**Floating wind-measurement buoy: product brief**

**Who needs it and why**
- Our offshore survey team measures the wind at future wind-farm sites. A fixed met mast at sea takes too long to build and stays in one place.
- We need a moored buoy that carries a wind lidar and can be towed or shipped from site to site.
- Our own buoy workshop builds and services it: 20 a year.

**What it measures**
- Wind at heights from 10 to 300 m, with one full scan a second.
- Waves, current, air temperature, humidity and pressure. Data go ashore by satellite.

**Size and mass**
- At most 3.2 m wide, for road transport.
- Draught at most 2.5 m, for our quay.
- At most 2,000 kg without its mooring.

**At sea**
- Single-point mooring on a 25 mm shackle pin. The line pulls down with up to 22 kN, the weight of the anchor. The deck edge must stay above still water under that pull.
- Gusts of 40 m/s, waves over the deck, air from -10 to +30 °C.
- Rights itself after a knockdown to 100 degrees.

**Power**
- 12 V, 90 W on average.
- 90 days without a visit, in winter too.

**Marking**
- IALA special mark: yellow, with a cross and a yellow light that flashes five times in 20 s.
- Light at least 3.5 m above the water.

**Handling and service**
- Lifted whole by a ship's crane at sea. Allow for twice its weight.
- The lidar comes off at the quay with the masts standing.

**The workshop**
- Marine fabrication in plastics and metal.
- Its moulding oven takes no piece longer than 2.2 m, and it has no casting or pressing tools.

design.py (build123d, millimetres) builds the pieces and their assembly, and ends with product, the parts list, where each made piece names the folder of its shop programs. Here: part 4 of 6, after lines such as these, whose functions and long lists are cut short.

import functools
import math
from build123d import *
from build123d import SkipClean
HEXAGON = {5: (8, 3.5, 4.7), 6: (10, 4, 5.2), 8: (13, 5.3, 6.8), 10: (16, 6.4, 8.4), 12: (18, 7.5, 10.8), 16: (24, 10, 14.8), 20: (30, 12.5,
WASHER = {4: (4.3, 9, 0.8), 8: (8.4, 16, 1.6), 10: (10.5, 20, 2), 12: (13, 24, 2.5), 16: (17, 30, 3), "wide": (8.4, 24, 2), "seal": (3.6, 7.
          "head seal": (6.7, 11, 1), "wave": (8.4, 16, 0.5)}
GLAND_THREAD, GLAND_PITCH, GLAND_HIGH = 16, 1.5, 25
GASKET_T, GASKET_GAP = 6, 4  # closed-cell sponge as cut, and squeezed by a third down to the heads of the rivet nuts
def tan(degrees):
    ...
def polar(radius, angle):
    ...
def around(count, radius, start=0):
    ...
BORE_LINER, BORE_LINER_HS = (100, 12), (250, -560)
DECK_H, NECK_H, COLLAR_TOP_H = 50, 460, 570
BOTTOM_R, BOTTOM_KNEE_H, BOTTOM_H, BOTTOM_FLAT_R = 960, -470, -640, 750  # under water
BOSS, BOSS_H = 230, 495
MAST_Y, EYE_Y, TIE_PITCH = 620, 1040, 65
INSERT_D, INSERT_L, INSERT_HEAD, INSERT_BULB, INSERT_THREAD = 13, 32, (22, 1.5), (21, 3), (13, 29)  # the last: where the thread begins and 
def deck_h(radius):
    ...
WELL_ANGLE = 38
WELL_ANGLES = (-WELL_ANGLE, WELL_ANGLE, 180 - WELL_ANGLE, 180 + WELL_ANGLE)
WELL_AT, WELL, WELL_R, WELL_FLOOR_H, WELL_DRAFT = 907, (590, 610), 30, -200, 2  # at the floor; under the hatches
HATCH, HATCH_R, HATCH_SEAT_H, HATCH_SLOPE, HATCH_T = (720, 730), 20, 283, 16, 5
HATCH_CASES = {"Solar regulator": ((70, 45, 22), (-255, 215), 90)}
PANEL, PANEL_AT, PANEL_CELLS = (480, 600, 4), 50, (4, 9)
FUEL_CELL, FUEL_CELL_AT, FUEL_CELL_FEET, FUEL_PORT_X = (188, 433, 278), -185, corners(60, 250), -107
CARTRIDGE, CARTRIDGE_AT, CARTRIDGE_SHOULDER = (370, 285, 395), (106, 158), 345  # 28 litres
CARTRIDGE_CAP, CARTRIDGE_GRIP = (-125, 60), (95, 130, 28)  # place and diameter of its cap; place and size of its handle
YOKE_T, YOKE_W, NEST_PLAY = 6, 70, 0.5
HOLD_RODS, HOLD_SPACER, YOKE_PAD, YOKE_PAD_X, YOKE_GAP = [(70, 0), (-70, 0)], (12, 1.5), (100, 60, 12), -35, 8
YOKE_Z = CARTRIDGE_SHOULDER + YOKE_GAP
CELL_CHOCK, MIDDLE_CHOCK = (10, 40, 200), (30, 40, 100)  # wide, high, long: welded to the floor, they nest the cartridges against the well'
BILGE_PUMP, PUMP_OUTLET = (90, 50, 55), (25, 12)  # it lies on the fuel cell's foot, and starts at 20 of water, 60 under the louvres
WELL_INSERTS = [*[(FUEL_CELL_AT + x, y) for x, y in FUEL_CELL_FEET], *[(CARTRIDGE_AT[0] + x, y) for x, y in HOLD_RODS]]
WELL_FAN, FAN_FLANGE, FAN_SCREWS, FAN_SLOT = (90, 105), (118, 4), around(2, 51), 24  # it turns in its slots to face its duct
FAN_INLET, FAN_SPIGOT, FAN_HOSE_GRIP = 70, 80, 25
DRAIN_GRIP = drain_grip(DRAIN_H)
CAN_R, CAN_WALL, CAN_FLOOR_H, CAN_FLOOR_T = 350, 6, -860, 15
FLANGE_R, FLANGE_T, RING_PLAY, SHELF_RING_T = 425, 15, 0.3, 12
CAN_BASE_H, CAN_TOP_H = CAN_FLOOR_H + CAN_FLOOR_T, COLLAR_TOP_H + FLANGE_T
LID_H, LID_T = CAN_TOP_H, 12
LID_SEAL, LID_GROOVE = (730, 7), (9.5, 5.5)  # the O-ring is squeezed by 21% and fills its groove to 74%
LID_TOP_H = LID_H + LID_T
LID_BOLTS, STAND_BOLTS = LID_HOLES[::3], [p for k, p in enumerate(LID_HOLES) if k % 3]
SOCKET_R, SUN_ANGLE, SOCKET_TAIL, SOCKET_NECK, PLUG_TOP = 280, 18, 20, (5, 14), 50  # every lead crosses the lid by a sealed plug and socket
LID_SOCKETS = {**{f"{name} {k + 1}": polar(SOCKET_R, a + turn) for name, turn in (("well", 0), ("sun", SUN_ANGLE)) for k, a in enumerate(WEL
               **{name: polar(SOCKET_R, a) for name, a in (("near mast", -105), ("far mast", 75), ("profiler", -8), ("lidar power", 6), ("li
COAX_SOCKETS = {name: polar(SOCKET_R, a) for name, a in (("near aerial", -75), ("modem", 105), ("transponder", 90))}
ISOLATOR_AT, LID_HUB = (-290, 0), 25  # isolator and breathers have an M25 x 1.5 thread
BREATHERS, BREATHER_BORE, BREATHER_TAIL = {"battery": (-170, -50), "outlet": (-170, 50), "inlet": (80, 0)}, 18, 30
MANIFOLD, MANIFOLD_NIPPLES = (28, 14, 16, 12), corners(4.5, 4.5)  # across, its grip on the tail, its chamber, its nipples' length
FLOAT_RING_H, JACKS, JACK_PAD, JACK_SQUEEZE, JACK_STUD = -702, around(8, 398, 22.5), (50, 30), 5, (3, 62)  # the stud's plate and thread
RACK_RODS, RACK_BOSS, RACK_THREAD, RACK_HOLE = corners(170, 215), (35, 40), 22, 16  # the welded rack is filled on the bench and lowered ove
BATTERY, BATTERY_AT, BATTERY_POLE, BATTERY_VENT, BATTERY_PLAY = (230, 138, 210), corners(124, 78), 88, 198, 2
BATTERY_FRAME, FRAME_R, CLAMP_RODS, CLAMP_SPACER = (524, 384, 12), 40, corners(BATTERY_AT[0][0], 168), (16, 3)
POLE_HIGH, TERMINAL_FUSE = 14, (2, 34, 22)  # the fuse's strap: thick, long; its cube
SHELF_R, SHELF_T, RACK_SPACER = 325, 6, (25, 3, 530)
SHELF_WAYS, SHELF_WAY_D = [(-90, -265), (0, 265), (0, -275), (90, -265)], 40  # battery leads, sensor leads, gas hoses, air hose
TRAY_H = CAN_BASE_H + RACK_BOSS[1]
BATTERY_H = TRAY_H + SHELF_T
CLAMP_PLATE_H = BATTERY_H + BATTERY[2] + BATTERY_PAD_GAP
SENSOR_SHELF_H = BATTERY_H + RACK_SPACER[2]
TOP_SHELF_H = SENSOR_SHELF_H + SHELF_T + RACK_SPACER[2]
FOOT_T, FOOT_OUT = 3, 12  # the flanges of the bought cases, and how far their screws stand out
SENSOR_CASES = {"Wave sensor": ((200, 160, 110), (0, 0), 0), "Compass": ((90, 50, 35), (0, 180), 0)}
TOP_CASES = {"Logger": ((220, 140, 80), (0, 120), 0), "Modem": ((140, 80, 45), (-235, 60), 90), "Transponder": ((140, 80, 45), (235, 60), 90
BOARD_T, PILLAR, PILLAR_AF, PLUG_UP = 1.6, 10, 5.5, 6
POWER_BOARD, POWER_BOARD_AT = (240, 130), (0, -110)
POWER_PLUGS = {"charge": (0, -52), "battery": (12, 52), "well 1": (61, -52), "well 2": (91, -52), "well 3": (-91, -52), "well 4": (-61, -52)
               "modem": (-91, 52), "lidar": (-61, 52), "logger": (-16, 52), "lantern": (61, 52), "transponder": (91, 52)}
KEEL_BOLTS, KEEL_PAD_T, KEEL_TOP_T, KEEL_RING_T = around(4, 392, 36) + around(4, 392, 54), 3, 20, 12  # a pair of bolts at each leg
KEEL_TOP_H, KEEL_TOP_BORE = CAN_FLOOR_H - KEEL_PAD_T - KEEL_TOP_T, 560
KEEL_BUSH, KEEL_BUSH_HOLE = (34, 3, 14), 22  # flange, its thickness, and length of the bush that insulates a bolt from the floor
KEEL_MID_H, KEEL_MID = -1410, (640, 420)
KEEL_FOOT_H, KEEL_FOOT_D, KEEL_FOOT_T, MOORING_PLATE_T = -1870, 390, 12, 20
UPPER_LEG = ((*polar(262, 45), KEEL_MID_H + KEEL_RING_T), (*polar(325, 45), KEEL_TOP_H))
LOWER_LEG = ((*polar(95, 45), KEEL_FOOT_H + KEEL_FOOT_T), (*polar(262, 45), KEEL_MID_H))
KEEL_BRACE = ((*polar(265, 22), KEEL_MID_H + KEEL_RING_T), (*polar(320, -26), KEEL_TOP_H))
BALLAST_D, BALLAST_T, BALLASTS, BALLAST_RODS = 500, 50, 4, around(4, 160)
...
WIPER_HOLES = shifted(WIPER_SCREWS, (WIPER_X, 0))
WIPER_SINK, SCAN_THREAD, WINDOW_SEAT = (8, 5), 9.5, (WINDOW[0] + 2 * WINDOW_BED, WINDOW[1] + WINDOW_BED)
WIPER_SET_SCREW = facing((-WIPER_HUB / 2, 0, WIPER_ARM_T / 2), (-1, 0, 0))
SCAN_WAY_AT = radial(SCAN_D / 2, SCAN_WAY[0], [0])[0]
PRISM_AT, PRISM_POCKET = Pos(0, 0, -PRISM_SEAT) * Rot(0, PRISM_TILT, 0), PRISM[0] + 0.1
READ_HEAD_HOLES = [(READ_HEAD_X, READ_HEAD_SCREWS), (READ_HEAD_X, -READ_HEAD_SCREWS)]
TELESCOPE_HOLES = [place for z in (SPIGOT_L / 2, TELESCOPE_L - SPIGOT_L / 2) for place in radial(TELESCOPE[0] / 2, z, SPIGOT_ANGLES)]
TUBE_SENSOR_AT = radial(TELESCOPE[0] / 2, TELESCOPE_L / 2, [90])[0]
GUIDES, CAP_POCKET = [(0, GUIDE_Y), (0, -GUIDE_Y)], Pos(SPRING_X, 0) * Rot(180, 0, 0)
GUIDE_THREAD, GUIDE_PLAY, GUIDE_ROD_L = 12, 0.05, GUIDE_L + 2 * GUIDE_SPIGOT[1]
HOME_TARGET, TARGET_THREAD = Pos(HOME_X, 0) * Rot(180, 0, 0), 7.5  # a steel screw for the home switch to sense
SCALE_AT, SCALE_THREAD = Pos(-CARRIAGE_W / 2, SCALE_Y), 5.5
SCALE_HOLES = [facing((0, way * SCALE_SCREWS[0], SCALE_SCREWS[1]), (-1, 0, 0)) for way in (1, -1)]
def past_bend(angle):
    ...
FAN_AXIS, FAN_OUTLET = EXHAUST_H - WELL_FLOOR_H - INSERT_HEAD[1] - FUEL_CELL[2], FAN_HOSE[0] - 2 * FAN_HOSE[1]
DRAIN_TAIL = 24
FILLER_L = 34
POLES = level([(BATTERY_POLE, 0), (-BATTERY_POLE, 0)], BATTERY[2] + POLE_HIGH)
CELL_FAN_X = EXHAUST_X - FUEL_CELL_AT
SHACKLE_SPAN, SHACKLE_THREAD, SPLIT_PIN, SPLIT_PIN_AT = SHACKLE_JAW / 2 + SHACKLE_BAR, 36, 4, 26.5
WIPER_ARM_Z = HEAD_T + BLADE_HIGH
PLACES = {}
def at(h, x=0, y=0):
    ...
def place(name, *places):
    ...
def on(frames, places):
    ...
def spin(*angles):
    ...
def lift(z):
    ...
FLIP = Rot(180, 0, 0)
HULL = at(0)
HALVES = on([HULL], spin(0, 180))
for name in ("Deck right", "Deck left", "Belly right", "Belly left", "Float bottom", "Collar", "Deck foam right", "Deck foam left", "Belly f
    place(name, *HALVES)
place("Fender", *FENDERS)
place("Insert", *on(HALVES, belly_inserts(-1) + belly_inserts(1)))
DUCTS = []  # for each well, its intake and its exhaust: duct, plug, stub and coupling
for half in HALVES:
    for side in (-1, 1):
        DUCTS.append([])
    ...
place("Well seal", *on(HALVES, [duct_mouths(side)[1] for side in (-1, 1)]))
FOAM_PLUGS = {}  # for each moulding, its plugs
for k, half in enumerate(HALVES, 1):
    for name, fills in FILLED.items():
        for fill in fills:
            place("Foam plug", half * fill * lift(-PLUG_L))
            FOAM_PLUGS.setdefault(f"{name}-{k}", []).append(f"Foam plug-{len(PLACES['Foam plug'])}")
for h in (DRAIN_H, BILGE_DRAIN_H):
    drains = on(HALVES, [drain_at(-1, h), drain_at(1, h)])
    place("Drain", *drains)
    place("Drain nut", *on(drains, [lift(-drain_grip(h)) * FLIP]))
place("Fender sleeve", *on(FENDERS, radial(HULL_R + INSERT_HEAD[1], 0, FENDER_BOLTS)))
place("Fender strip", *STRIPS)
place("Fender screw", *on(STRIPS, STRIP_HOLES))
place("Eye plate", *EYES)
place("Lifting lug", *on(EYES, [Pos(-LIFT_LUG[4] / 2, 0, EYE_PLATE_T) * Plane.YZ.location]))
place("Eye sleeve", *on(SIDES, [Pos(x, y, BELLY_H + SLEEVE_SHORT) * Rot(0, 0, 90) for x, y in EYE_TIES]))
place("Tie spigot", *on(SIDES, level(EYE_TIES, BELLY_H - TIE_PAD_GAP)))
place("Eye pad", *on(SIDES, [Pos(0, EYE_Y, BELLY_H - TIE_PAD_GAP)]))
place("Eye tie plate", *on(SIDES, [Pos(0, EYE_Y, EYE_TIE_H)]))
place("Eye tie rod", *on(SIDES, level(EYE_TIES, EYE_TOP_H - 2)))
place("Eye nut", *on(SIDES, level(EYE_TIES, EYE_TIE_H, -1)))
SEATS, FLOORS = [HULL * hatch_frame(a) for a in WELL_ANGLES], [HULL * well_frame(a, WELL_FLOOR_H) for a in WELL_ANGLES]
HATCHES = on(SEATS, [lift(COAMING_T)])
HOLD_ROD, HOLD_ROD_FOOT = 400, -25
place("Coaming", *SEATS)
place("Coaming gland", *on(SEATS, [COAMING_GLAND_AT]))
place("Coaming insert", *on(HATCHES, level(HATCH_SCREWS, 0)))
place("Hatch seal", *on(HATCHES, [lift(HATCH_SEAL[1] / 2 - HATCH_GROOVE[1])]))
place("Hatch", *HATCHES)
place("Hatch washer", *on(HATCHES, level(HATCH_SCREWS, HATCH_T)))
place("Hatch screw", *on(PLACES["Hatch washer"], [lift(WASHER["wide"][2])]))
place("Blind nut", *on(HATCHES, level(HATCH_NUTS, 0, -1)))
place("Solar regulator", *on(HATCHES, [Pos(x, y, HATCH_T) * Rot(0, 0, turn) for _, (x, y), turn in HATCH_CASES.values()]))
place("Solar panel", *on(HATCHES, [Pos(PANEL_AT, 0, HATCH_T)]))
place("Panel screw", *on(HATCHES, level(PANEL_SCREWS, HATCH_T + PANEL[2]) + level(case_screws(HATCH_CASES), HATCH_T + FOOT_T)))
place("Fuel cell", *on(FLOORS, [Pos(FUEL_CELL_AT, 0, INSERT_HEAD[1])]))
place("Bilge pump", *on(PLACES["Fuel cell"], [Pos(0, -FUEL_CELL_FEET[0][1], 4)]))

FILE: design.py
place("Fuel cell screw", *on(PLACES["Fuel cell"], level(FUEL_CELL_FEET[:2], 4) + level(FUEL_CELL_FEET[2:], 4 + FOOT_T)))
FAN_SEATS = on(PLACES["Fuel cell"], [Pos(CELL_FAN_X, 0, FUEL_CELL[2])])
for seat, mouth in zip(FAN_SEATS, PLACES["Well seal"]):
    place("Well fan", Plane(origin=seat.position, x_dir=Vector(0, 0, 1).cross(Plane(mouth).z_dir), z_dir=(0, 0, 1)).location)
place("Fan screw", *on(FAN_SEATS, level(FAN_SCREWS, FAN_FLANGE[1])))
place("Fan hose", *on(PLACES["Well fan"], [facing((0, FAN_SPIGOT - FAN_HOSE_GRIP, FAN_AXIS), (0, 1, 0))]))
place("Cartridge", *on(FLOORS, [Pos(CARTRIDGE_AT[0], way * CARTRIDGE_AT[1]) for way in (1, -1)]))
place("Cell chock", *on(FLOORS, [Pos(CARTRIDGE_AT[0] - (CARTRIDGE[0] + CELL_CHOCK[0]) / 2 - NEST_PLAY, way * CARTRIDGE_AT[1]) * Rot(90, 0, 0) for way in (1, -1)]))
place("Middle chock", *on(FLOORS, [Pos(CARTRIDGE_AT[0], 0) * Rot(0, 0, 90) * Rot(90, 0, 0)]))
place("Hold spacer", *on(FLOORS, level(WELL_INSERTS[-2:], INSERT_HEAD[1])))
place("Hold rod", *on(FLOORS, level(WELL_INSERTS[-2:], HOLD_ROD_FOOT + HOLD_ROD)))
place("Cartridge yoke", *on(FLOORS, [Pos(CARTRIDGE_AT[0], 0, YOKE_Z)]))
place("Yoke pad", *on(PLACES["Cartridge yoke"], level([(YOKE_PAD_X, way * CARTRIDGE_AT[1]) for way in (1, -1)], 0, -1)))
place("Hold nut", *on(PLACES["Cartridge yoke"], level(HOLD_RODS, YOKE_T)))

# Canister
RACK_ROD, CLAMP_ROD = 1120, 260
place("Canister floor", at(CAN_FLOOR_H))
place("Canister shell", *on([at(CAN_BASE_H)], spin(0, 180)))
place("Bore liner", *on(HALVES, [lift(h) for h in BORE_LINER_HS]))
place("Float ring", *on([at(FLOAT_RING_H)], spin(0, 180)))
for name in ("Jack pad", "Jack stud"):
    place(name, *on([HULL], level(JACKS, BOTTOM_H + JACK_SQUEEZE - JACK_PAD[1])))
place("Jack nut", *on([HULL], level(JACKS, FLOAT_RING_H + SHELF_RING_T) + level(JACKS, FLOAT_RING_H, -1)))
place("Canister anode", *on(PLACES["Float ring"], [Pos(CAN_ANODE_AT, 0) * FLIP]))
place("Canister anode screw", *on(PLACES["Float ring"], level(CAN_ANODE_SCREWS, -ANODE_WEB, -1)))
place("Top flange", at(COLLAR_TOP_H))
place("Rack boss", *on([HULL], level(RACK_RODS, CAN_BASE_H)))
place("Rack rod", *on(PLACES["Rack boss"], [lift(RACK_BOSS[1] - RACK_THREAD + 4 + RACK_ROD)]))
place("Battery tray", at(TRAY_H))
place("Battery frame", at(BATTERY_H))
place("Battery", *on([HULL], level(BATTERY_AT, BATTERY_H)))
place("Clamp spacer", *on([HULL], level(CLAMP_RODS, BATTERY_H + BATTERY_FRAME[2])))
place("Battery clamp", at(CLAMP_PLATE_H))
place("Battery pad", *on([HULL], level(BATTERY_AT, CLAMP_PLATE_H, -1)))
place("Clamp rod", *on([HULL], level(CLAMP_RODS, (TRAY_H + CLAMP_PLATE_H + SHELF_T + CLAMP_ROD) / 2)))
place("Clamp nut", *on([HULL], level(CLAMP_RODS, TRAY_H, -1) + level(CLAMP_RODS, CLAMP_PLATE_H + SHELF_T)))
BATTERY_POLES, FUSED_POLE = on(PLACES["Battery"], POLES), 4  # the plus poles are the inner ones
place("Terminal fuse", BATTERY_POLES[FUSED_POLE])
place("Pole screw", *[pole * lift(TERMINAL_FUSE[0] * (k == FUSED_POLE)) for k, pole in enumerate(BATTERY_POLES)])
place("Rack spacer", *on([HULL], level(RACK_RODS, BATTERY_H) + level(RACK_RODS, SENSOR_SHELF_H + SHELF_T)))
place("Sensor shelf", at(SENSOR_SHELF_H))
place("Top shelf", at(TOP_SHELF_H))
place("Shelf buffer", at(TOP_SHELF_H))
place("Rack washer", *on([HULL], level(RACK_RODS, TOP_SHELF_H + SHELF_T)))
place("Rack nut", *on(PLACES["Rack washer"], [lift(WASHER[12][2])]))
for cases, h, screw in ((SENSOR_CASES, SENSOR_SHELF_H + SHELF_T, "Sensor case screw"), (TOP_CASES, TOP_SHELF_H + SHELF_T, "Top case screw"), (POD_CASES, BASE_TOP_H, "Pod case screw")):
    for name, (size, (x, y), turn) in cases.items():
        place(name, at(h, x, y) * Rot(0, 0, turn))
    place(screw, *on([HULL], level(case_screws(cases), h + FOOT_T)))
for name, middle, pillars, h in (("Power", POWER_BOARD_AT, TOP_SHELF_PILLARS, TOP_SHELF_H + SHELF_T), ("Drive", DRIVE_BOARD_AT, BASE_PILLARS, BASE_TOP_H)):
    place(f"{name} pillar", *on([HULL], level(pillars, h)))
    place(f"{name} board", at(h + PILLAR, *middle))
    place(f"{name} board screw", *on([HULL], level(pillars, h + PILLAR + BOARD_T)))
place("Lid seal", at(LID_H + LID_GROOVE[1] - LID_SEAL[1] / 2))
place("Lid", at(LID_H))
place("Lid washer", *on([HULL], level(LID_BOLTS, LID_TOP_H)))
place("Lid bolt", *on(PLACES["Lid washer"], [lift(WASHER[10][2])]))

for kind, sockets in (("Lid", LID_SOCKETS), ("Coax", COAX_SOCKETS)):
    for name in ("socket", "plug"):
        place(f"{kind} {name}", *on([HULL], level(sockets.values(), LID_TOP_H)))
place("Isolator", at(LID_TOP_H, *ISOLATOR_AT))
place("Breather", *on([HULL], level(BREATHERS.values(), LID_TOP_H)))
place("Gas manifold", at(LID_TOP_H - BREATHER_TAIL, *BREATHERS["battery"]))

# Keel and mooring
QUARTERS = on([HULL], spin(0, 90, 180, 270))
BALLAST_ROD = 290
place("Keel pad", at(CAN_FLOOR_H - KEEL_PAD_T))
place("Keel top ring", at(KEEL_TOP_H))
place("Keel mid ring", at(KEEL_MID_H))
place("Upper leg", *on(QUARTERS, [raked(UPPER_LEG)]))
place("Lower leg", *on(QUARTERS, [raked(LOWER_LEG)]))
place("Keel brace", *on(QUARTERS, [raked(KEEL_BRACE)]))
place("Keel bolt", *on([HULL], level(KEEL_BOLTS, KEEL_TOP_H, -1)))
place("Keel bush", *on([HULL], level(KEEL_BOLTS, CAN_BASE_H)))
place("Keel washer", *on(PLACES["Keel bush"], [lift(KEEL_BUSH[1])]))
place("Keel nut", *on(PLACES["Keel washer"], [lift(WASHER[16][2])]))
place("Ballast plate", at(KEEL_FOOT_H))
place("Mooring plate", at(MOORING_PLATE_H))
place("Ballast", *[at(KEEL_FOOT_H - BALLAST_T * (k + 1)) for k in range(BALLASTS)])
place("Ballast rod", *on([HULL], level(BALLAST_RODS, KEEL_FOOT_H + KEEL_FOOT_T + 29)))
place("Ballast nut", *on([HULL], level(BALLAST_RODS, KEEL_FOOT_H + KEEL_FOOT_T) + level(BALLAST_RODS, MOORING_PLATE_H, -1)))
place("Anode", *on([at(KEEL_MID_H)], on(ANODE_PLACES, [FLIP])))
place("Anode screw", *on([HULL], level(ANODE_SCREWS, KEEL_MID_H - ANODE_WEB, -1)))
PROFILER_ARMS = [at(h - CLAMP_T) * Rot(0, 0, -90) for h in (KEEL_TOP_H, KEEL_MID_H)]
place("Profiler arm", *PROFILER_ARMS)
place("Profiler cap", *on(PROFILER_ARMS, [Pos(0, PROFILER_X)]))
place("Clamp screw", *on(PLACES["Profiler cap"], CAP_HOLES))
place("Profiler washer", *[HULL * p for h in (KEEL_TOP_H, KEEL_MID_H) for p in level(PROFILER_SCREWS, h - CLAMP_T, -1)])
place("Profiler screw", *on(PLACES["Profiler washer"], [lift(WASHER["wide"][2])]))
place("Profiler", at(PROFILER_TOP_H, PROFILER_X))
place("Profiler lock screw", at(KEEL_TOP_H + PROFILER_FLANGE[1], PROFILER_X) * Pos(*PROFILER_LOCK))
place("Mooring lug", at(MOORING_PLATE_H, MOORING_LUG[1] / 2) * FLIP * Rot(0, 0, 180) * Plane.YZ.location)
ALONG_X, ALONG_Y = Rot(0, 90, 0), Rot(-90, 0, 0)
SHACKLE_GRIP, SWIVEL_GRIP = 2 * SHACKLE_SPAN + 0.4, SWIVEL_JAW + 2 * SWIVEL_CHEEK
place("Lug bush", *on([at(PITCH_H)], on(spin(0, 180), [Pos(-MOORING_LUG[1] / 2, 0) * ALONG_X])))
place("Shackle", at(PITCH_H))
place("Shackle bolt", at(PITCH_H, SHACKLE_GRIP / 2) * ALONG_X)
place("Shackle nut", at(PITCH_H, -SHACKLE_GRIP / 2) * ALONG_X * FLIP)
place("Swivel jaw", at(ROLL_H))
place("Swivel bolt", at(ROLL_H, 0, SWIVEL_GRIP / 2) * ALONG_Y)
place("Swivel nut", at(ROLL_H, 0, -SWIVEL_GRIP / 2) * ALONG_Y * FLIP)
place("Shackle pin", PLACES["Shackle bolt"][0] * lift(-SHACKLE_GRIP - SPLIT_PIN_AT) * Rot(0, -90, 0))
place("Swivel pin", PLACES["Swivel bolt"][0] * lift(-SWIVEL_GRIP - SPLIT_PIN_AT) * Rot(0, -90, 0))
place("Swivel eye", at(YAW_H))

# Masts: each is laid out as the near one, and the far one is turned half round
MASTS, NEAR, FAR = [at(0, 0, -MAST_Y), at(0, 0, MAST_Y) * Rot(0, 0, 180)], at(0, 0, -MAST_Y), at(0, 0, MAST_Y)
place("Mast bush", *on(MASTS, [lift(BOSS_H)]))
place("Heel screw", *on([HULL], level(HEEL_SCREWS, CAN_FLOOR_H, -1)))
place("Lower mast", *on(MASTS, [lift(MAST_BASE_H)]))
*SINGLE_GLANDS, TWIN_GLAND = on(PLACES["Lower mast"], MAST_GLANDS)
place("Mast gland", *SINGLE_GLANDS)
place("Twin gland", Plane(origin=TWIN_GLAND.position, x_dir=(0, 0, 1), z_dir=Plane(TWIN_GLAND).z_dir).location)
place("Mast plug", *on(MASTS, [lift(MAST_JOINT_H - MAST_CAP_T), lift(MAST_BASE_H) * FLIP]))
place("Mast cone", *on(MASTS, [lift(MAST_JOINT_H)]))
place("Joint screw", *on(MASTS, level(JOINT_SCREWS, MAST_JOINT_H + MAST_CONE[0])))
place("Near topmast", NEAR * lift(TOP_TUBE_H))
place("Small spider", NEAR * lift(SMALL_RING_H - SPIDER_T / 2))
place("Small ring", NEAR * lift(SMALL_RING_H))
place("Lantern plate", NEAR * lift(NEAR_TOP_H))
place("Tracker", NEAR * lift(NEAR_TOP_H + LANTERN_PLATE_T))
place("Lantern post", NEAR * Pos(LANTERN_X, 0, NEAR_TOP_H + LANTERN_PLATE_T))
place("Lantern screw", NEAR * Pos(LANTERN_X, 0, NEAR_TOP_H) * FLIP)
place("Lantern", PLACES["Lantern post"][0] * lift(LANTERN_POST[1]))
place("Position aerial", NEAR * Pos(NEAR_AERIAL_X, 0, NEAR_TOP_H + LANTERN_PLATE_T))
place("Far topmast", FAR * lift(TOP_TUBE_H))
place("Grommet", PLACES["Near topmast"][0] * NEAR_WAY_AT, PLACES["Far topmast"][0] * FAR_WAY_AT)
RING_ARMS = on([FAR], spin(*ARM_ANGLES))
place("Ring hub", FAR * lift(RING_HUB_H))
place("Ring pad", *on(RING_ARMS, [lift(BIG_RING_H - RING_PAD_T / 2)]))
place("Aerial bracket", RING_ARMS[0] * lift(BIG_RING_H - SPIDER_T / 2))
place("Big ring", FAR * lift(BIG_RING_H))
place("Ring strut", *on(RING_ARMS, [raked(STRUT)]))
place("Anemometer", FAR * lift(FAR_TOP_H))
place("Anemometer screw", *on(PLACES["Far topmast"], ANEMOMETER_SCREWS))
for name, (arm, seat) in RING_SEATS.items():
    place(name, PLACES["Ring pad"][arm] * Pos(*PAD_SEATS[seat], RING_PAD_T))
    place("Plug boot", PLACES["Ring pad"][arm] * Pos(*PAD_SEATS[seat]))
place("Position aerial", PLACES["Aerial bracket"][0] * Pos(FAR_AERIAL_R, 0, SPIDER_T))
place("Junction box", PLACES["Position aerial"][0] * lift(-LANTERN_PLATE_T), PLACES["Position aerial"][1] * lift(-SPIDER_T))

# Pipes, clamps and marks
SNORKEL_FEET = on([NEAR, FAR], level(SNORKELS, 0))
place("Snorkel foot", *on(SNORKEL_FEET, [lift(SNORKEL_FOOT_H)]))
place("Snorkel", *on(SNORKEL_FEET, [lift(SNORKEL_H)]))
place("Vent head", *on(SNORKEL_FEET, [lift(VENT_HEAD_H)]))
GOOSENECKS = {}  # for each, its pipes and bends from the foot on
for kind, (x, y, _, end), (riser, drop, diagonal, _) in (("Outer", OUTER_GOOSENECK, OUTER_PIPES), ("Inner", INNER_GOOSENECK, INNER_PIPES)):
    for k, half in enumerate(HALVES, 1):
        here = half * Pos(x, y, pipe_foot_h(x, y)) * Rot(0, 0, -90)
        for name, onward in ((f"{kind} gooseneck", lift(riser)), ("Return bend", past_bend(180)), (f"{kind} drop", lift(drop) * Rot(0, 0, math.copysign(90, end - x))),
                             ("Pipe knee", past_bend(KNEE)), (f"{kind} diagonal", lift(diagonal) * Rot(0, 0, 180)), ("Pipe knee", past_bend(KNEE)), (f"{kind} tail", Pos())):
            place(name, here)
            GOOSENECKS.setdefault((kind, k), []).append(f"{name}-{len(PLACES[name])}")
            here = here * onward
BRACKETS = {}  # for each mast and height: the band, and the copies that are welded to it


def another(name, where):
    place(name, where)
    return f"{name}-{len(PLACES[name])}"


for k, mast in enumerate(MASTS, 1):
    # the band and its height; the arm on its upper edge, and that arm's rings; the turn of the pad on its lower edge
    for band, h, arm, rings, turn in (("Stay band", STAY_H, "Pipe stay", [], None), ("Mast band", RISER_ARM_H, "Riser arm", RISER_RINGS, 180),
                                      ("Mast band", MARK_H, None, [], 0), ("Mast band", SNORKEL_ARM_H, "Snorkel arm", SNORKELS, 180)):
        bracket = BRACKETS[k, h] = [another(band, mast * lift(h))]
        if arm:
            bracket += [another(arm, mast * lift(h + BAND_W - CLAMP_T))]
            bracket += [another("Pipe ring", mast * Pos(*middle, h + BAND_W - (CLAMP_T + PIPE_RING_L) / 2)) for middle in rings]
        if turn is not None:
            bracket += [another("Band pad", mast * lift(h) * Rot(0, 0, turn))]
        place("Band screw", *on([mast * lift(h)], BAND_HOLES))
place("Guide block", *on(PLACES["Pipe stay"], [Pos(*middle, CLAMP_T) if way > 0 else Pos(*middle) * FLIP * Rot(0, 0, 90) for middle, way in STAY_BLOCKS.items()]))
place("Block washer", *on(PLACES["Guide block"], level(BLOCK_SCREWS, GUIDE_BLOCK[2])))
place("Block screw", *on(PLACES["Block washer"], [lift(WASHER["wide"][2])]))
SIGN = Pos(0, -PAD_Y, MARK_H + CLAMP_T / 2) * Plane.XZ.location
place("Cross mark", *on(MASTS, [SIGN]))
place("Cross fin", PLACES["Cross mark"][0] * lift(MARK_T + CROSS_FIN[0]) * Rot(0, 90, 0))
place("Mark screw", *on(PLACES["Cross mark"], level(MARK_HOLES, MARK_T)))
place("Radar reflector", *on(MASTS, [Pos(0, PAD_Y, RISER_ARM_H + CLAMP_T / 2)]))
place("Reflector screw", *on(on(MASTS, [lift(h) * Rot(0, 0, 180) for h in (RISER_ARM_H, SNORKEL_ARM_H)]), on(PAD_THREADS, [lift(3)])))

# Lidar
HEAD, POD = at(HEAD_H), at(POD_H)
FOCUS = HEAD * lift(FOCUS_TOP)
WIPER = HEAD * Pos(WIPER_X, 0) * Rot(0, 0, WIPER_PARK)
CARRIAGE, FOCUS_PLATE = FOCUS * lift(-FOCUS_STROKE / 2 - CARRIAGE_T), FOCUS * lift(-GUIDE_L - FOCUS_PLATE_T)
CELL = HEAD * lift(-SCAN_L - CELL_T)
place("Stand foot", *on([at(LID_TOP_H)], spin(*LEG_ANGLES)))
place("Stand leg", *on(PLACES["Stand foot"], [Pos(LEG_AT, 0, LEG_FOOT[1])]))
place("Stand washer", *on([HULL], level(STAND_BOLTS, LID_TOP_H + LEG_FOOT[1])))
place("Stand bolt", *on(PLACES["Stand washer"], [lift(WASHER[10][2])]))
place("Base plate", at(BASE_H))
place("Lower rail", at(LOWER_RAIL_H))
place("Upper rail", at(UPPER_RAIL_H))
place("Guard post", *on([HULL], level(POSTS, LOWER_RAIL_H)))
place("Guard hoop", *on(HALVES, [Pos(HOOP_X, 0, LOWER_RAIL_H)]))
place("Base gland", *on([HULL], level(BASE_GLANDS.values(), BASE_H, -1)))
place("Pod drain", at(BASE_H, *POD_DRAIN_AT) * FLIP)
place("Pod breather", at(BASE_H, *POD_BREATHER_AT) * FLIP)
place("Shield foot", at(BASE_TOP_H))
place("Shield panel", *on([at(SHIELD_H)], spin(*LOBES)))
place("Shield roof", *on([at(SHIELD_H + SHIELD_HIGH)], spin(*LOBES)))
place("Shield screw", *on([HULL], level(SHIELD_SCREWS, SHIELD_H)))
place("Pod screw", *on([HULL], level(POD_SCREWS, BASE_H, -1)))
place("Pod gasket", at(BASE_TOP_H))
place("Pod", POD)
place("Rivet nut", *on([POD], on(POD_NUTS, [lift(GASKET_GAP)])))
place("Filler", POD * COVER_AT)
place("Service cover", POD * COVER_AT * lift(GASKET_GAP))
place("Cover screw", *on(PLACES["Service cover"], level(COVER_SCREWS, COVER[2])))
place("Head gasket", POD * lift(POD_HIGH))
place("Head plate", HEAD)
place("Head seal", *on([HEAD], level(HEAD_SCREWS, HEAD_T)))
place("Head screw", *on(PLACES["Head seal"], [lift(WASHER["head seal"][2])]))
HEAD_SOCKET, HEAD_SOCKET_AT, _ = HEAD_CASES["Head socket"]
place("Head socket", HEAD * Pos(*HEAD_SOCKET_AT) * FLIP)
place("Head plug", PLACES["Head socket"][0] * lift(HEAD_SOCKET[2]))
place("Head socket screw", *on([HEAD], level(case_screws(HEAD_CASES), -FOOT_T, -1)))
place("Window bed", HEAD * lift(HEAD_T - WINDOW_SEAT[1]))
place("Window", HEAD * lift(HEAD_T - WINDOW[1]))
place("Washer jet", HEAD * Pos(*JET_AT, HEAD_T) * Rot(0, 0, math.degrees(math.atan2(JET_AT[1], JET_AT[0]))))
place("Wiper motor", HEAD * Pos(WIPER_X, 0))
place("Bonded seal", *on([HEAD], level(WIPER_HOLES, HEAD_T - WIPER_SINK[1])))
place("Wiper motor screw", *on(PLACES["Bonded seal"], [lift(WASHER["seal"][2])]))
place("Wiper shaft", WIPER)
place("Shaft seal", WIPER * lift(HEAD_T - WIPER_SEAL[1]))
place("Wiper arm", WIPER * lift(WIPER_ARM_Z))
place("Wiper set screw", WIPER * lift(WIPER_ARM_Z) * WIPER_SET_SCREW * lift(-0.5))
place("Wiper blade", WIPER * lift(HEAD_T))
place("Wiper leaf", WIPER * lift(WIPER_ARM_Z))
place("Leaf screw", *on([WIPER], level([(x, 0) for x in LEAF_SCREWS], WIPER_ARM_Z + WIPER_ARM_T + LEAF[1])))
place("Blade screw", *on([WIPER], level([(x, 0) for x in BLADE_SCREWS], WIPER_ARM_Z + LEAF[1])))
place("Scanner housing", HEAD)
place("Housing screw", *on([HEAD], level(SCAN_SCREWS, -SCAN_FLANGE[1], -1)))
for name in ("Bearing outer ring", "Bearing inner ring"):
    place(name, HEAD * lift(BEARING_FOOT), HEAD * lift(BEARING_FOOT + BEARING[2]))
place("Bearing retainer", HEAD * lift(BEARING_TOP))
place("Retainer screw", *on([HEAD], level(RETAINER_SCREWS, BEARING_TOP + RETAINER[2])))
place("Spindle", HEAD)
place("Prism", HEAD * PRISM_AT)
place("Rotor spacer", HEAD * lift(MOTOR_TOP))
place("Scanner stator", HEAD * lift(MOTOR_FOOT))
place("Scanner rotor", HEAD * lift(MOTOR_FOOT))
place("End ring", HEAD * lift(MOTOR_FOOT))
place("Encoder ring", HEAD * lift(MOTOR_FOOT - END_RING[1] - ENCODER[1]))
place("End ring screw", *on([HEAD], level(SPINDLE_SCREWS, MOTOR_FOOT - END_RING[1] - ENCODER[1], -1)))
place("Lens cell", CELL)
place("Lens", CELL * lift(CELL_T - LENS[1]))
place("Read head", CELL * Pos(READ_HEAD_X, 0, CELL_T))
place("Read head screw", *on([CELL], level(READ_HEAD_HOLES, CELL_T + 3)))
place("Cell screw", *on([CELL], level(CELL_SCREWS, 0, -1)))
place("Telescope tube", CELL * lift(-TELESCOPE_L))
place("Telescope screw", *on(PLACES["Telescope tube"], TELESCOPE_HOLES))
place("Tube sensor", PLACES["Telescope tube"][0] * TUBE_SENSOR_AT)
place("Focus cap", FOCUS)
place("Guide rod", *on([FOCUS], level(GUIDES, GUIDE_SPIGOT[1] - GUIDE_ROD_L)))
place("Guide washer", *on([FOCUS], level(GUIDES, FOCUS_CAP_T)), *on([FOCUS_PLATE], level(GUIDES, 0, -1)))
place("Guide screw", *on(PLACES["Guide washer"], [lift(WASHER[4][2])]))
place("Focus carriage", CARRIAGE)
place("Fibre ferrule", CARRIAGE)
place("Ferrule washer", CARRIAGE * FLIP)
place("Ferrule nut", CARRIAGE * FLIP * lift(WASHER["wave"][2]))
place("Focus spring", CARRIAGE * Pos(SPRING_X, 0, CARRIAGE_T - SPRING_SEATS[0]))
place("Focus scale", CARRIAGE * SCALE_AT)
place("Scale screw", *on(PLACES["Focus scale"], on(SCALE_HOLES, [lift(SCALE[0])])))
place("Scale head", FOCUS_PLATE * Pos(*SCALE_HEAD_AT, FOCUS_PLATE_T))
place("Scale head screw", *on(PLACES["Scale head"], level(SCALE_HEAD_SCREWS, -FOCUS_PLATE_T, -1)))
place("Home target", CARRIAGE * HOME_TARGET)
place("Focus plunger", CARRIAGE * Pos(ACTUATOR_X, 0))
place("Focus plate", FOCUS_PLATE)
place("Focus actuator", FOCUS_PLATE * Pos(ACTUATOR_X, 0))
place("Actuator screw", *on(PLACES["Focus actuator"], level(ACTUATOR_SCREWS, FOCUS_PLATE_T)))
place("Switch nut", FOCUS_PLATE * Pos(HOME_X, 0) * FLIP)
place("Home switch", FOCUS_PLATE * Pos(HOME_X, 0, FOCUS_PLATE_T))


# ================================================================ cables and hoses
def point(frame, x=0, y=0, z=0):
    return (frame * Pos(x, y, z)).position


def spot(xy, h):
    return Vector(*xy, FENDER_Z + h)


def lead(d, points, finish="black rubber", bend=None, last="buoy"):
    """A cable along straight runs, rounded at each corner."""
    radius, through = bend or 3.3 * d, []
    ways = [(b - a).normalized() for a, b in zip(points, points[1:])]
    through.append((points[0], ways[0]))
    for corner, before, after in zip(points[1:], ways, ways[1:]):
        cut = radius * tan(before.get_angle(after) / 2)
        through += [(corner - before * cut, before), (corner + after * cut, after)] if cut > 1 else [(corner, after)]
    through.append((points[-1], ways[-1]))
    bodies = ["buoy"] * (len(through) - 1) + [last]
    return {"d": d, "finish": finish, "through": [[body, [round(v, 2) for v in p], [round(v, 4) for v in way]] for body, (p, way) in zip(bodies, through)]}


def over(start, end, h):
    """Up or down from one point to a level, across, and on to the other."""
    return [start, spot((start.X, start.Y), h), spot((end.X, end.Y), h), end]


def case_top(name, x=0, y=0):
    size = {**SENSOR_CASES, **TOP_CASES, **POD_CASES}[name][0]
    return point(PLACES[name][0], x, y, size[2])


def power_plug(name, aside=0):
    x, y = POWER_PLUGS[name]
    return point(PLACES["Power board"][0], x + aside, y, BOARD_T + PLUG_UP)


def drive_plug(name):
    return point(PLACES["Drive board"][0], *DRIVE_PLUGS[name], BOARD_T + PLUG_UP)


OVER_LID_H, LID_SLACK_H, POD_SLACK, HARNESS_AT = LID_TOP_H + 85, (385, 545), (295, 650), (70, 45)


def slack(start, turn, end, trough, crest):
    """From one point up to a crest, down to a trough at the turn, and up to the other: a service loop."""
    return [*over(start, spot(turn, 0), crest)[:3], *over(spot(turn, 0), end, trough)[1:]]


def up_to_lid(start, end, lower=0):
    """With slack enough to raise the lid and unplug it."""
    return slack(start, ((start.X + end.X) / 2, (start.Y + end.Y) / 2), end, LID_SLACK_H[0] + lower, LID_SLACK_H[1] - lower)


def to_lid(d, start, end, finish="black rubber", lower=0):
    return lead(d, up_to_lid(start, end, lower), finish)

def socket_tail(name):
    return spot({**LID_SOCKETS, **COAX_SOCKETS}[name], LID_TOP_H - SOCKET_TAIL)


def from_plug(name, h=OVER_LID_H):
    xy = {**LID_SOCKETS, **COAX_SOCKETS}[name]
    return [spot(xy, LID_TOP_H + PLUG_TOP), spot(xy, h)]


def well_cables():
    runs = []
    for k, (angle, seat, floor, hatch) in enumerate(zip(WELL_ANGLES, SEATS, FLOORS, HATCHES)):
        gland, cell_top = seat * COAMING_GLAND_AT, INSERT_HEAD[1] + FUEL_CELL[2]
        outside, inside = point(gland, z=90), point(gland, z=-100)
        name = f"well {k + 1}"
        runs += [to_lid(9, power_plug(name, -5), socket_tail(name), lower=10 * (k % 2)), to_lid(6, power_plug(name, 5), socket_tail(f"sun {k + 1}"), lower=20 + 10 * (k % 2))]
        runs.append(lead(9, [*from_plug(name), spot((outside.X, outside.Y), OVER_LID_H), outside, inside, point(floor, -245, 60, cell_top)]))
        (_, width, high), (x, y), _ = HATCH_CASES["Solar regulator"]
        runs.append(lead(5, [point(hatch, x + 77, y, HATCH_T + PANEL[2]), point(hatch, x + 77, y, 48), point(hatch, x + 10, y, 48), point(hatch, x + 10, y, HATCH_T + high)]))
        runs.append(lead(6, [*from_plug(f"sun {k + 1}"), spot(polar(RAIL[0] + 16, angle + SUN_ANGLE), OVER_LID_H), point(hatch, x - 70, y, HATCH_T + 10), point(hatch, x - width / 2, y, HATCH_T + 10)]))
        fan, pump, side, beside = PLACES["Well fan"][k], PLACES["Bilge pump"][k], FUEL_CELL_AT + FUEL_CELL[0] / 2, HOLD_SPACER[0] / 2 + 4.5
        outlet, loop = point(pump, PUMP_OUTLET[0], 0, BILGE_PUMP[2] + PUMP_OUTLET[1]), 240  # the bilge hose loops up 165 over its drain
        for drain, y, start in ((PLACES["Drain"][k], beside, [point(floor, side, beside, 200), point(floor, side + 40, beside, 200)]),
                                (PLACES["Drain"][k + len(FLOORS)], -beside, [outlet, spot((outlet.X, outlet.Y), WELL_FLOOR_H + loop), point(floor, side + 6, -FUEL_CELL_FEET[0][1], loop),
                                                                             point(floor, side + 6, -beside, loop), point(floor, side + 70, -beside, loop - 50)])):
            tail, run = point(drain, z=-DRAIN_GRIP - DRAIN_TAIL), point(drain, z=-DRAIN_GRIP - DRAIN_TAIL - 30)
            runs.append(lead(8, [*start, point(floor, CARTRIDGE_AT[0] + HOLD_RODS[0][0] + 15, y, tail.Z - FENDER_Z - WELL_FLOOR_H + 10), run, tail], "clear"))
        runs.append(lead(5, over(point(pump, -25, 0, BILGE_PUMP[2]), point(floor, -245, -150, cell_top), WELL_FLOOR_H + cell_top + 25)))
        runs.append(to_lid(4, case_top("Logger", 15 * k - 80, 40), socket_tail(name), lower=45))
        for y in (CARTRIDGE_AT[1], -CARTRIDGE_AT[1]):
            runs.append(lead(6, over(point(floor, CARTRIDGE_AT[0] + CARTRIDGE_CAP[0], y, CARTRIDGE[2] - 10), point(floor, FUEL_PORT_X, y, cell_top), WELL_FLOOR_H + CARTRIDGE[2] + 20), "clear"))
        runs.append(lead(4, [point(fan, 0, -WELL_FAN[0] / 2, 50), point(fan, 0, -90, 50), point(fan, 0, -90, 0)]))
    return runs


def canister_cables():
    pole_h, (x, y) = BATTERY_H + BATTERY[2] + POLE_HIGH + HEXAGON[6][1], BATTERY_AT[0]
    plus, minus = x - BATTERY_POLE, x + BATTERY_POLE
    pole = lambda u, v: spot((u, v), pole_h)
    runs = []
    for u, finish, bridge in ((plus, "red rubber", 40), (minus, "black rubber", 70)):
        runs += [lead(9, over(pole(way * u, y - 4), pole(way * u, 4 - y), pole_h + 40), finish) for way in (1, -1)]
        runs.append(lead(9, over(pole(u, y + 5), pole(-u, y + 5), pole_h + bridge), finish))
    battery_way, (sx, sy), gas_way, air_way = SHELF_WAYS
    plus_way, *minus_ways = shifted(around(3, 7, 180), battery_way)
    common, *switched = [spot(p, LID_H - 10) for p in shifted(around(3, 6, 180), ISOLATOR_AT)]
    fuse = point(PLACES["Terminal fuse"][0], 0, -TERMINAL_FUSE[1], TERMINAL_FUSE[2])
    runs.append(lead(9, [*over(fuse, spot(plus_way, 0), pole_h + 110)[:3], *up_to_lid(spot(plus_way, 0), common)[1:]], "red rubber"))
    for k, (name, end, way) in enumerate(zip(("charge", "battery"), switched, minus_ways)):
        runs.append(to_lid(9, power_plug(name, 3.6), end, "red rubber", 40 + 10 * k))
        runs.append(lead(9, [*over(pole((2 * k - 1) * minus, -y - 5), spot(way, 0), pole_h + 80)[:3], *over(spot(way, 0), power_plug(name, -3.6), 350 + 12 * k)[1:]]))
    for k, ((u, v), (bx, by)) in enumerate(zip(MANIFOLD_NIPPLES, BATTERY_AT)):
        vent, out = [spot((bx + math.copysign(BATTERY[0] / 2 + reach, bx), by), BATTERY_H + BATTERY_VENT) for reach in (0, 45)]
        way, end = (gas_way[0] + u, gas_way[1] + v), point(PLACES["Gas manifold"][0], u, v, -sum(MANIFOLD[2:]))
        runs.append(lead(6, [vent, *over(out, spot(way, 0), pole_h + 140 + 8 * k)[:3], *up_to_lid(spot(way, 0), end, 8 * k)[1:]], "clear"))
    runs.append(lead(24, over(spot(air_way, TRAY_H - 15), spot(BREATHERS["inlet"], LID_TOP_H - BREATHER_TAIL), 470), "clear"))  # it pulls off its tail as the lid rises
    for name, aside in (("Wave sensor", -6), ("Compass", 6)):
        runs.append(lead(6, [*over(case_top(name), spot((sx + aside, sy), 400), SENSOR_SHELF_H + 160), *over(spot((sx + aside, sy), 0), case_top("Logger", 2 * aside, 50), 400)[2:]]))
    runs.append(lead(6, over(power_plug("logger", -2.5), case_top("Logger", -22, -50), 385)))
    for name, way in (("Modem", -1), ("Transponder", 1)):
        runs.append(lead(6, over(power_plug(name.lower()), case_top(name, -55), 355 + 8 * way)))
        runs.append(lead(5, over(case_top("Logger", way * 90, 0), case_top(name, 55), 385)))
    return runs


def mast_cable(d, name, k, reach, across=0, pair=0, under=None):
    """From the lid up inside mast k to its junction box. An aerial's coaxial lead lies across from the main cable; two of them pair in the twin gland."""
    mast, grommet, box = MASTS[k], PLACES["Grommet"][k], PLACES["Junction box"][k]
    aside = Vector(0, 0, across).cross(point(grommet, z=1) - grommet.position)
    out = point(grommet, z=reach) + aside + Vector(0, 0, 1.5 if across else -3)
    level_h, foot = MAST_GLAND_H + pair, mast.position + aside
    port = point(mast, *polar(135, MAST_GLAND_ANGLES[bool(across)]), level_h)
    inside = point(mast, *polar(25, MAST_GLAND_ANGLES[bool(across)]), level_h) if across else spot((foot.X, foot.Y), level_h)
    rise = [spot((inside.X, inside.Y), level_h + 200), spot((foot.X, foot.Y), level_h + 400)] if across else []
    end = point(box, *under, -JUNCTION_BOX[2]) if under else Vector(out.X, out.Y, point(box, z=-JUNCTION_BOX[2]).Z)
    bridge = [Vector(end.X, end.Y, out.Z)] if under else []
    return lead(d, [*from_plug(name, level_h), port, inside, *rise, Vector(foot.X, foot.Y, out.Z), out, *bridge, end])


def mast_cables():
    near_box, far_box = PLACES["Junction box"]
    runs = [mast_cable(8, "near mast", 0, 50), mast_cable(5, "near aerial", 0, 64, 5.2), mast_cable(8, "far mast", 1, 60, under=(-15, 15)),
            mast_cable(4, "modem", 1, 74, 5.5, -TWIN_WAY[1], (14, 18)), mast_cable(4, "transponder", 1, 46, -5.5, TWIN_WAY[1], (-20, -5))]
    for d, name, start in ((8, "near mast", power_plug("lantern")), (5, "near aerial", case_top("Logger", 50, -45)), (8, "far mast", case_top("Logger", 40, 20)),
                           (4, "modem", case_top("Modem", 55, -20)), (4, "transponder", case_top("Transponder", 55, 20))):
        runs.append(to_lid(d, start, socket_tail(name), lower=d))
    way_h = FAR_WAY_H + 5.5
    out = point(FAR, *polar(110, ARM_ANGLES[0] + 60), way_h)
    runs.append(lead(5, [point(FAR, 0, 0, FAR_TOP_H - 30), point(FAR, 0, 0, way_h), out, spot((out.X, out.Y), BIG_RING_H - 35), point(far_box, 5, JUNCTION_BOX[1] / 2, -32)]))
    for boot, (loop, side, x, h) in zip(PLACES["Plug boot"], ((polar(235, 250), -1, -15, -30), (polar(225, 262), -1, 12, -18), (polar(235, 55), 1, -15, -16), (polar(270, -2), 1, 18, -16))):
        tip, knee, end = point(boot, z=-BOOT[1]), point(FAR, *loop), point(far_box, x, side * JUNCTION_BOX[1] / 2, h)
        runs.append(lead(5, [*over(tip, Vector(knee.X, knee.Y, end.Z), BIG_RING_H - 165), end], bend=35))
    lamp = PLACES["Lantern"][0]
    low = point(near_box, z=-20).Z
    runs.append(lead(5, [point(lamp, 0, -24, 45), point(lamp, 0, -58, 45), point(NEAR, LANTERN_X, -58, low - FENDER_Z), point(near_box, 0, -58, -20), point(near_box, 0, -JUNCTION_BOX[1] / 2, -20)]))
    return runs


def profiler_cables():
    beside = [point(HULL * Rot(0, 0, -WELL_ANGLE), r, HATCH[1] / 2 + 27, deck_h(math.hypot(r, HATCH[1] / 2 + 27)) + 10) for r in (560, 1240)]
    overboard = [spot(polar(r, a), h) for r, a, h in ((1380, -21.5, 135), (1412, -24, 20), (1404, -26.5, -60), (1356, -31, -200), (1352, -31, -290), (985, -20, -490), (760, -8, -730))]
    return [to_lid(8, case_top("Logger", 80, -45), socket_tail("profiler")),
            lead(8, [*from_plug("profiler"), spot(polar(550, -8), OVER_LID_H), spot(polar(550, -8), deck_h(550) + 22), *beside, *overboard,
                     spot((PROFILER_X, 0), -730), spot((PROFILER_X, 0), PROFILER_TOP_H + 25)], "#7fb89a rubber")]


def lidar_cables():
    low = BASE_TOP_H
    runs = []
    for name, d, start, end, top in (("lidar power", 8, power_plug("lidar"), drive_plug("supply"), 70), ("lidar data", 7, case_top("Logger", 20, 0), case_top("Processor", 60), 280)):
        h = BASE_H - GLAND_HIGH - 21
        runs += [to_lid(d, start, socket_tail(name), lower=30), lead(d, [*from_plug(name, h), *over(spot(BASE_GLANDS[name], h), end, low + top)])]
    for plug, end, h in (("fan", case_top("Fan"), 115), ("pump", case_top("Washer tank", 35, 6) + Vector(0, 0, 30), 260), ("laser", case_top("Laser", -70), 250), ("link", case_top("Processor", -40), 265)):
        runs.append(lead(4, over(drive_plug(plug), end, low + h)))
    runs.append(lead(3, over(case_top("Laser", 30), case_top("Processor", 20), low + 245), "yellow plastic"))
    # The head's leads end in its socket; harness, fibre and washer hose have loops that let the head hang over the pod to be plugged in
    way, socket = HEAD * SCAN_WAY_AT, lambda x, y=0, z=15: point(PLACES["Head socket"][0], x, y, z)
    for aside, end, h in ((-2.2, point(HEAD, MOTOR[0] / 2 - 5, -2.2, MOTOR_FOOT), 12), (2.2, point(CELL, READ_HEAD_X + 6, 2.2, CELL_T + 7), 22)):
        out = point(way, z=45) + Vector(0, aside, 0)
        tail = [Vector(MOTOR[0] / 2 + 2, aside, out.Z)] if aside < 0 else []
        runs.append(lead(3, [socket(HEAD_SOCKET[0] / 2, 0, h), socket(60, 0, h), Vector(out.X, 50, out.Z), out, *tail, end]))
    for k, (name, z) in enumerate((("Wiper motor", -WIPER_MOTOR[1]), ("Focus actuator", -ACTUATOR[1]), ("Home switch", -22), ("Tube sensor", 6))):
        end, entry = point(PLACES[name][0], z=z), socket(10 * k - 15, HEAD_SOCKET[1] / 2, 22)
        down = entry + Vector(0, -20, 0)
        turn = [Vector(down.X, down.Y, end.Z)] if z > 0 else over(down, end, end.Z - FENDER_Z - 30)[1:3]
        runs.append(lead(4, [entry, down, *turn, end]))
    reader, entry = point(PLACES["Scale head"][0], 0, SCALE_HEAD[1] / 2, SCALE_HEAD[2] / 2), socket(-HEAD_SOCKET[0] / 2, 0, 22)
    runs.append(lead(3, [entry, Vector(reader.X - 30, entry.Y, entry.Z), Vector(reader.X - 30, entry.Y, reader.Z), reader + Vector(0, 30, 0), reader]))
    tie, (trough, crest) = spot(HARNESS_AT, low + 130), [low + h for h in POD_SLACK]
    for k, plug in enumerate(("scanner", "encoder", "wiper", "focus", "home", "sensor", "scale", "interlock")):
        runs.append(lead(4, over(drive_plug(plug), tie + Vector(*polar(4, 45 * k)), low + 50 + 8 * k)))
    runs.append(lead(12, slack(tie, (100, 150), point(PLACES["Head plug"][0], z=HEAD_PLUG[2]), trough, crest)))
    runs.append(lead(5, slack(case_top("Washer tank", 35, -6) + Vector(0, 0, 30), (150, -40), point(PLACES["Washer jet"][0], z=-HEAD_T - 8), trough, crest), "clear"))
    filler, cap = PLACES["Filler"][0], case_top("Washer tank", -30) + Vector(0, 0, 16)
    runs.append(lead(12, [point(filler, z=-FILLER_L), point(filler, z=-FILLER_L - 50), spot((-120, -90), low + 600), spot((cap.X, cap.Y), low + 380), cap], "clear"))
    runs.append(lead(3, slack(case_top("Laser"), (-100, 90), point(CARRIAGE, z=-FERRULE_TAIL[1]), trough, crest), "yellow plastic", 35, "focus"))
    return runs


# ================================================================ joins and order
def every(*names):
    return [f"{name}-{k + 1}" for name in names for k in range(len(PLACES[name]))]


def share(name, k, parts):
    """The k-th of so many equal shares of a piece's copies."""
    names = every(name)
    return names[k * len(names) // parts:(k + 1) * len(names) // parts]


def joined(how, first, *others):
    return [[first, other, how] for other in others]


WELL_PIPES = [("Snorkel foot-1", "Outer gooseneck-1"), ("Snorkel foot-3", "Inner gooseneck-2"), ("Snorkel foot-4", "Outer gooseneck-2"), ("Snorkel foot-2", "Inner gooseneck-1")]

def joins():
    # Plastics are extrusion- or socket-welded, aluminium and stainless are TIG-welded
    out = []
    for k in (1, 2):
        for hand, well in (("right", 2 * k - 1), ("left", 2 * k)):
            out += joined("weld", f"Deck {hand}-{k}", f"Belly {hand}-{k}", f"Collar-{k}", f"Coaming-{well}") + joined("weld", f"Belly {hand}-{k}", f"Float bottom-{k}")
            inserts = share("Insert", well - 1, 4)  # the rising foam bonds to them
            out += joined("stake", f"Belly {hand}-{k}", *inserts) + joined("glue", f"Belly foam {hand}-{k}", *inserts)
            out += joined("weld", f"Belly {hand}-{k}", f"Middle chock-{well}", *share("Cell chock", well - 1, 4))
            for (level_pipe, plug, stub, coupling), pipe in zip(DUCTS[well - 1], WELL_PIPES[well - 1]):
                out += joined("weld", f"Deck {hand}-{k}", level_pipe, stub) + joined("weld", level_pipe, plug, stub) + joined("clamp", coupling, stub, pipe)
            out += joined("press", f"Well seal-{well}", DUCTS[well - 1][1][0], f"Fan hose-{well}") + joined("clamp", f"Fan hose-{well}", f"Well fan-{well}")
            out += joined("glue", f"Cartridge yoke-{well}", *share("Yoke pad", well - 1, 4)) + joined("press", f"Hatch-{well}", *share("Blind nut", well - 1, 4))
        out += joined("weld", f"Deck right-{k}", f"Deck left-{k}") + joined("weld", f"Belly right-{k}", f"Belly left-{k}")
        out += joined("weld", f"Canister shell-{k}", "Canister floor-1", f"Float ring-{k}", "Top flange-1")
        out += joined("glue", f"Canister shell-{k}", *share("Bore liner", k - 1, 2))
        out += joined("weld", f"Eye tie plate-{k}", *share("Tie spigot", k - 1, 2)) + joined("glue", f"Eye tie plate-{k}", f"Eye pad-{k}")
        out += joined("weld", f"Eye plate-{k}", f"Lifting lug-{k}", *share("Eye sleeve", k - 1, 2))
        out += joined("weld", f"Lower mast-{k}", *share("Mast plug", k - 1, 2)) + joined("press", f"Lower mast-{k}", f"Mast bush-{k}")
    out += joined("weld", "Canister shell-1", "Canister shell-2") + joined("weld", "Canister floor-1", *every("Rack boss")) + joined("clamp", "Breather-1", "Gas manifold-1")
    out += [[moulded, plug, "weld"] for moulded, plugs in FOAM_PLUGS.items() for plug in plugs] + joined("glue", "Battery clamp-1", *every("Battery pad"))
    out += joined("weld", "Battery tray-1", *share("Rack spacer", 0, 2)) + joined("weld", "Sensor shelf-1", *every("Rack spacer")) + joined("weld", "Top shelf-1", *share("Rack spacer", 1, 2))
    out += joined("weld", "Keel top ring-1", *every("Upper leg", "Keel brace")) + joined("weld", "Keel mid ring-1", *every("Upper leg", "Keel brace", "Lower leg"))
    out += joined("weld", "Ballast plate-1", *every("Lower leg")) + joined("weld", "Mooring plate-1", "Mooring lug-1") + joined("press", "Mooring lug-1", *every("Lug bush"))
    out += joined("weld", "Near topmast-1", "Mast cone-1", "Small spider-1", "Lantern plate-1") + joined("weld", "Small spider-1", "Small ring-1")
    out += joined("weld", "Far topmast-1", "Mast cone-2", "Ring hub-1", "Aerial bracket-1") + joined("weld", "Ring hub-1", *every("Ring strut"))
    out += [[strut, pad, "weld"] for strut, pad in zip(every("Ring strut"), every("Ring pad"))] + joined("weld", "Big ring-1", *every("Ring pad"))
    out += [[pipe, end, "weld"] for pipe, end in zip(every("Snorkel", "Snorkel"), every("Snorkel foot", "Vent head"))]
    out += [[before, after, "weld"] for run in GOOSENECKS.values() for before, after in zip(run, run[1:])] + joined("clamp", "Top shelf-1", "Shelf buffer-1")
    for band, *copies in BRACKETS.values():
        out += [[copies[0] if copy.startswith("Pipe ring") else band, copy, "weld"] for copy in copies]
    out += joined("clamp", "Profiler-1", *every("Profiler arm", "Profiler cap")) + joined("weld", "Cross mark-1", "Cross fin-1")
    out += joined("press", "Near topmast-1", "Grommet-1") + joined("press", "Far topmast-1", "Grommet-2") + joined("weld", "Base plate-1", *every("Stand leg"))
    out += joined("weld", "Lower rail-1", *every("Stand foot", "Guard post", "Guard hoop")) + joined("weld", "Upper rail-1", *every("Guard post", "Guard hoop"))
    out += [[leg, foot, "weld"] for leg, foot in zip(every("Stand leg"), every("Stand foot"))]
    for k in (1, 2, 3):
        out += joined("weld", f"Shield panel-{k}", "Shield foot-1", f"Shield roof-{k}", f"Shield panel-{k % 3 + 1}")
    out += joined("glue", "Window bed-1", "Head plate-1", "Window-1") + joined("press", "Head plate-1", "Shaft seal-1")
    out += joined("press", "Spindle-1", *every("Bearing inner ring"))
    out += joined("glue", "Scanner housing-1", "Scanner stator-1") + joined("glue", "Spindle-1", "Prism-1", "Scanner rotor-1") + joined("glue", "End ring-1", "Encoder ring-1")
    return out + joined("glue", "Lens cell-1", "Lens-1") + joined("stake", "Pod-1", *every("Rivet nut")) + joined("press", "Pod-1", "Filler-1")


ABOVE, BELOW = (0, 0, 1), (0, 0, -1)


def put(names, way=ABOVE, travel=100):
    return [{"put": [names] if isinstance(names, str) else list(names), "from": [round(v, 5) for v in way], "travel": travel}]


def led(name, *moves):
    """Put in along several straight moves, given from its place outward."""
    return [{"put": [name], "path": [[round(v, 3) for v in move] for move in moves]}]


def axis(copy, local=ABOVE):
    name, k = copy.rsplit("-", 1)
    frame = PLACES[name][int(k) - 1]
    return tuple(round(v, 5) for v in point(frame, *local) - frame.position)


def fit(names, travel, local=ABOVE):
    """Each copy goes in along one of its own axes; those that share a direction share a step."""
    ways = {}
    for copy in every(names) if isinstance(names, str) and names in PLACES else [names] if isinstance(names, str) else names:
        ways.setdefault(axis(copy, local), []).append(copy)
    return [step for way, group in ways.items() for step in put(group, way, travel)]


def singly(names, way=ABOVE, travel=100):
    return [step for name in names for step in put(name, way, travel)]


def first(name):
    return [{"put": [name]}]


def poured(name):
    return [{"put": [name], "in_place": "poured"}]


def aside(name, steps, way=ABOVE, travel=100):
    """Built on the bench, and then put in as one."""
    return [{"group": name, "steps": steps}] + put("@" + name, way, travel)


def aside_led(name, steps, *moves):
    return [{"group": name, "steps": steps}] + led("@" + name, *moves)
